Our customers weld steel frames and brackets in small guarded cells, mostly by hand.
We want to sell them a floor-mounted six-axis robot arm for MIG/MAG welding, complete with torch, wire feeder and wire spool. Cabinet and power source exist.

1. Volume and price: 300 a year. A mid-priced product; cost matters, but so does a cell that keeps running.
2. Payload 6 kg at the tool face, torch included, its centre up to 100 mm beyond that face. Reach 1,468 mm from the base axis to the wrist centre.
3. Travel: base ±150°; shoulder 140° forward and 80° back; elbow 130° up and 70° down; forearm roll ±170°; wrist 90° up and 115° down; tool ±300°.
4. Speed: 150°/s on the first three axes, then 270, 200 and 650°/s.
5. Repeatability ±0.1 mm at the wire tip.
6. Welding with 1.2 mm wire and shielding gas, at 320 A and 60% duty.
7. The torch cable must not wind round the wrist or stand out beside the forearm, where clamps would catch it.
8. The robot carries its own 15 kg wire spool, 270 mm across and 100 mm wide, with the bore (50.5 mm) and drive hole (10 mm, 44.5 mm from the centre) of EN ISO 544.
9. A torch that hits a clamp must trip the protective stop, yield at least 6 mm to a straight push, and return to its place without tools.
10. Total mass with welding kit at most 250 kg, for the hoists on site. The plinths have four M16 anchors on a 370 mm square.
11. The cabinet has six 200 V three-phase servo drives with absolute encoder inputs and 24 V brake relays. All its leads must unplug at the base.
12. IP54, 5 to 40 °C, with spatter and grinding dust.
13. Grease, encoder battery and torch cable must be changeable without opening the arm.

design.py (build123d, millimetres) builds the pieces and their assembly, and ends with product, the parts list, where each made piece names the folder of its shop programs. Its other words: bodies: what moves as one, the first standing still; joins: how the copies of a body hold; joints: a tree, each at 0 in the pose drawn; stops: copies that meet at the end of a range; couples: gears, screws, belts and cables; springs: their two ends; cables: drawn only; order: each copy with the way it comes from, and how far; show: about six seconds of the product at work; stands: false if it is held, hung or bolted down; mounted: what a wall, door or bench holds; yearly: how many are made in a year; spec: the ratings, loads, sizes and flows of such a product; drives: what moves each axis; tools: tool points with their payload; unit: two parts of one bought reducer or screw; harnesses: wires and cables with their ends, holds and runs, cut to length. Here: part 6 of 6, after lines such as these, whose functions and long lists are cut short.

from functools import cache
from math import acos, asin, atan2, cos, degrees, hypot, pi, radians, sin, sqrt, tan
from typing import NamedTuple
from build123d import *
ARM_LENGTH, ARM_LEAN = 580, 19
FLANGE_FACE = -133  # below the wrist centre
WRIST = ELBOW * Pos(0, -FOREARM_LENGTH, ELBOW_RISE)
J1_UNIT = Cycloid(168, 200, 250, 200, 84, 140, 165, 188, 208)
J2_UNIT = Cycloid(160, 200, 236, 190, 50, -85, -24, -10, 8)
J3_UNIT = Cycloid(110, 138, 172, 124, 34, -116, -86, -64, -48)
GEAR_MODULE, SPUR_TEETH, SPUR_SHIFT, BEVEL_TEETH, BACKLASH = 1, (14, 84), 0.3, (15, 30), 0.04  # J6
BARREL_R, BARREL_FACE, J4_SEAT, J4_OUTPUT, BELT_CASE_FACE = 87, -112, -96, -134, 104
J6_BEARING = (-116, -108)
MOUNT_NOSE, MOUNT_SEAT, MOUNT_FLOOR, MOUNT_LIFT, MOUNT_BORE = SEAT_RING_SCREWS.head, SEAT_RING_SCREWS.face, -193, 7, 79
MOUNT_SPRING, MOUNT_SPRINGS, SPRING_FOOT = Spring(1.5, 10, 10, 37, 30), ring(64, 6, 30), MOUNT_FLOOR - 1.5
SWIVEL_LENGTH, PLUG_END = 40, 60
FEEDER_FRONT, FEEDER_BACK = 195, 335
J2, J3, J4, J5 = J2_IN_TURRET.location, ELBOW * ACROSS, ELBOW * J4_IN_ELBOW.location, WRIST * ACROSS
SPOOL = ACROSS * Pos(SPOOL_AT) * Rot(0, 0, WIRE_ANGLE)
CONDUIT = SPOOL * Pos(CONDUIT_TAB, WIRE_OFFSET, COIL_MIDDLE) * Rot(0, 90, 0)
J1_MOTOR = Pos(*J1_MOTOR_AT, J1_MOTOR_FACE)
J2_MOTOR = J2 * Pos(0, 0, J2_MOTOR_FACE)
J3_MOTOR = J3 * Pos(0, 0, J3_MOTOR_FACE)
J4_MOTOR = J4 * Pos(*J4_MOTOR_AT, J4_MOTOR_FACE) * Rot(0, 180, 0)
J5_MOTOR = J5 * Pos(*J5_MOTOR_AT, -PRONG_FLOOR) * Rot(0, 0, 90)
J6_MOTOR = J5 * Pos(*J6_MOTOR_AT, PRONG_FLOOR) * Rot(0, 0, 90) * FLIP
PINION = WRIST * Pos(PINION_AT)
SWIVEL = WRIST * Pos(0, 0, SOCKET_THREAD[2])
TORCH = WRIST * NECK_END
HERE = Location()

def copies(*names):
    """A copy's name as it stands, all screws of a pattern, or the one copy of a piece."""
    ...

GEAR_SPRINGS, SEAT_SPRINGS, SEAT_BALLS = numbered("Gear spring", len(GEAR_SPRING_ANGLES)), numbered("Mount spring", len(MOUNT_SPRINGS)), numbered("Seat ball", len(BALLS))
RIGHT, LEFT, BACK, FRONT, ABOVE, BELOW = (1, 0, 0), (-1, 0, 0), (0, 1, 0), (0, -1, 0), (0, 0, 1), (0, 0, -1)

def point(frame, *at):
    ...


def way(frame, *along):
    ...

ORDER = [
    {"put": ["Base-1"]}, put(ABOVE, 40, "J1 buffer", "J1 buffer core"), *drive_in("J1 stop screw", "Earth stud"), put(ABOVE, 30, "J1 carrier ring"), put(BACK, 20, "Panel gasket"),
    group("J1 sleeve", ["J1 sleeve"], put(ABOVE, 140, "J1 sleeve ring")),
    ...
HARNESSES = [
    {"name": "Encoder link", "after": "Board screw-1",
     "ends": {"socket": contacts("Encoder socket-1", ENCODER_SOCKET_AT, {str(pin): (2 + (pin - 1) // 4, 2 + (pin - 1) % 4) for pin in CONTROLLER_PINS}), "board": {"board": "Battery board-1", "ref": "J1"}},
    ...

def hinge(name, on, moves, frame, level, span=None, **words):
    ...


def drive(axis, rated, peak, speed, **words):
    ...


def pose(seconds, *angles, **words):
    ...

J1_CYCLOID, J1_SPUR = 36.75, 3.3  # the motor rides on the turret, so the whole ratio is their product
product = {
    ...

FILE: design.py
    # The buffers lie 2 to 7 degrees beyond the ranges of J1 to J3. The controller keeps the torch off the floor and the robot itself.
    "joints": [
        hinge("J1", "base", "turret", HERE, J1_UNIT.seat - 10, [-167, 167]),
        hinge("J2", "turret", "lower arm", J2, J2_UNIT.face + 38, [-90 + ARM_LEAN, 155 + ARM_LEAN]),
        hinge("J3", "lower arm", "elbow", J3, J3_UNIT.face + 38, [-150 - ARM_LEAN, 80 - ARM_LEAN]),
        hinge("J4", "elbow", "forearm", J4, J4_SEAT, [-190, 190]),
        hinge("J5", "forearm", "wrist", J5, 0, [-105 - 90, 130 - 90]),
        hinge("J6", "wrist", "flange", WRIST, sum(J6_BEARING) / 2, [-360, 360]),
        {"name": "crash", "type": "slide", "on": "flange", "moves": "torch", "at": point(WRIST, 0, 0, MOUNT_SEAT), "axis": ABOVE, "range": [0, MOUNT_LIFT]},
        # The swivel turns freely and without end: its stator stays with the torch cable while J4 and J6 turn the torch
        hinge("swivel", "torch", "swivel", SWIVEL, 20, slack=True),
        hinge("J1 centre gear", "base", "J1 centre gear", HERE, J1_UNIT.seat),
        *(hinge(f"{axis} rotor", on, f"{axis} rotor", frame, 10) for axis, on, frame in (
            ("J1", "turret", J1_MOTOR), ("J2", "turret", J2_MOTOR), ("J3", "elbow", J3_MOTOR), ("J4", "elbow", J4_MOTOR), ("J5", "forearm", J5_MOTOR), ("J6", "forearm", J6_MOTOR))),
        hinge("J4 input", "elbow", "J4 input", J4, 0),
        hinge("J5 input", "forearm", "J5 input", J5, -76),
        hinge("J6 pinion", "wrist", "J6 pinion", PINION, -60),
        hinge("J6 input", "wrist", "J6 input", J5, 79),
        hinge("spool", "turret", "spool", SPOOL, 240, holds_by=["Brake spring-1", "Spool hub-1"]),
    ],
    "stops": [{"joint": "crash", "at": 0, "between": copies("Seat ball", "Seat ring")}, {"joint": "crash", "at": MOUNT_LIFT, "between": copies("Tilt plate", "Torch mount")}],
    "springs": [{"copy": name, "from": ["torch", point(WRIST, *spot, SPRING_FOOT)], "to": ["flange", point(WRIST, *spot, SPRING_FOOT + MOUNT_SPRING.fitted)]}
                for name, spot in zip(SEAT_SPRINGS, MOUNT_SPRINGS)],
    "couples": [
        {"follows": "J1 centre gear", "drive": "J1", "ratio": 1 - J1_CYCLOID, "between": copies("J1 centre gear", "J1 reducer case"), "unit": True},
        {"follows": "J1 rotor", "drive": "J1 centre gear", "ratio": -J1_SPUR * J1_CYCLOID / (J1_CYCLOID - 1), "between": copies("J1 input gear", "J1 centre gear"), "unit": True},
        {"follows": "J2 rotor", "drive": "J2", "ratio": 121, "between": copies("J2 input gear", "J2 reducer carrier"), "unit": True},
        {"follows": "J3 rotor", "drive": "J3", "ratio": -121, "between": copies("J3 input gear", "J3 reducer carrier"), "unit": True},
        {"follows": "J4 input", "drive": "J4", "ratio": -50, "between": copies("J4 wave generator", "J4 flexspline"), "unit": True},
        {"follows": "J5 input", "drive": "J5", "ratio": -80, "between": copies("J5 wave generator", "J5 flexspline"), "unit": True},
        {"follows": "J6 pinion", "drive": "J6", "ratio": -SPUR_TEETH[1] / SPUR_TEETH[0], "between": copies("J6 pinion", "J6 gear")},
        {"follows": "J6 input", "drive": "J6 pinion", "ratio": BEVEL_TEETH[1] / BEVEL_TEETH[0], "between": copies("Bevel pinion", "Bevel wheel")},
        *({"follows": f"{axis} rotor", "drive": f"{axis} input", "between": copies(f"{axis} motor pulley", f"{axis} pulley"), "belt": f"{axis} belt-1"} for axis in ("J4", "J5", "J6")),
    ],
    # Motor torque x ratio x efficiency (0.8 cycloidal, 0.7 strain wave, 0.88 gears); peaks are up to three times that, within the reducer's limit. J1's drive is limited to half its peak, to spare the lower arm.
    "drives": [drive("J1", 450, 675, 169), drive("J2", 730, 1900, 169), drive("J3", 230, 610, 169), drive("J4", 88, 215, 301), drive("J5", 21, 43, 220), drive("J6", 11.5, 33, 743, **{"with": "J5"})],
    "tools": [{"on": "Tool flange-1", "at": point(WRIST, 0, 0, FLANGE_FACE), "payload_kg": 6}],
    # The Bowden conduit that leads the welding wire to the feeder is 2 m long and loops out behind the robot, as its ends come up to 1,730 mm apart
    "cables": [{"d": 12, "finish": "black rubber", "through": [
        ["turret", point(CONDUIT, 0, 0, 48), way(CONDUIT, 0, 0, 1)], ["turret", [232, 1080, 866], [-0.16, 0.84, 0.52]], ["turret", [140, 1270, 1110], [-0.37, 0, 0.93]],
        ["elbow", point(J4, 0, 0, FEEDER_BACK + 22), FRONT]]}],
    "harnesses": HARNESSES,
    "order": ORDER,
    "show": [pose(1.5, -35, 40, -5, 35, -30, 90, 0), pose(2.5, 35, 40, -5, -35, -30, -90, 200, steady=True), pose(1.2, 70, 10, -45, 90, -100, 280), pose(1.3, 0, 0, 0, 0, 0, 0)],
    "stands": False,
    "mounted": ["Base-1"],  # by four M16 anchors, inside a guarded cell
    "spec": {"grams": 220000, "ip": 54, "flows": [{"of": "argon", "bar": 0.5, "in": point(SWIVEL, 0, 0, PLUG_END - 3), "out": point(TORCH, 5, 0, 69)}]},
}
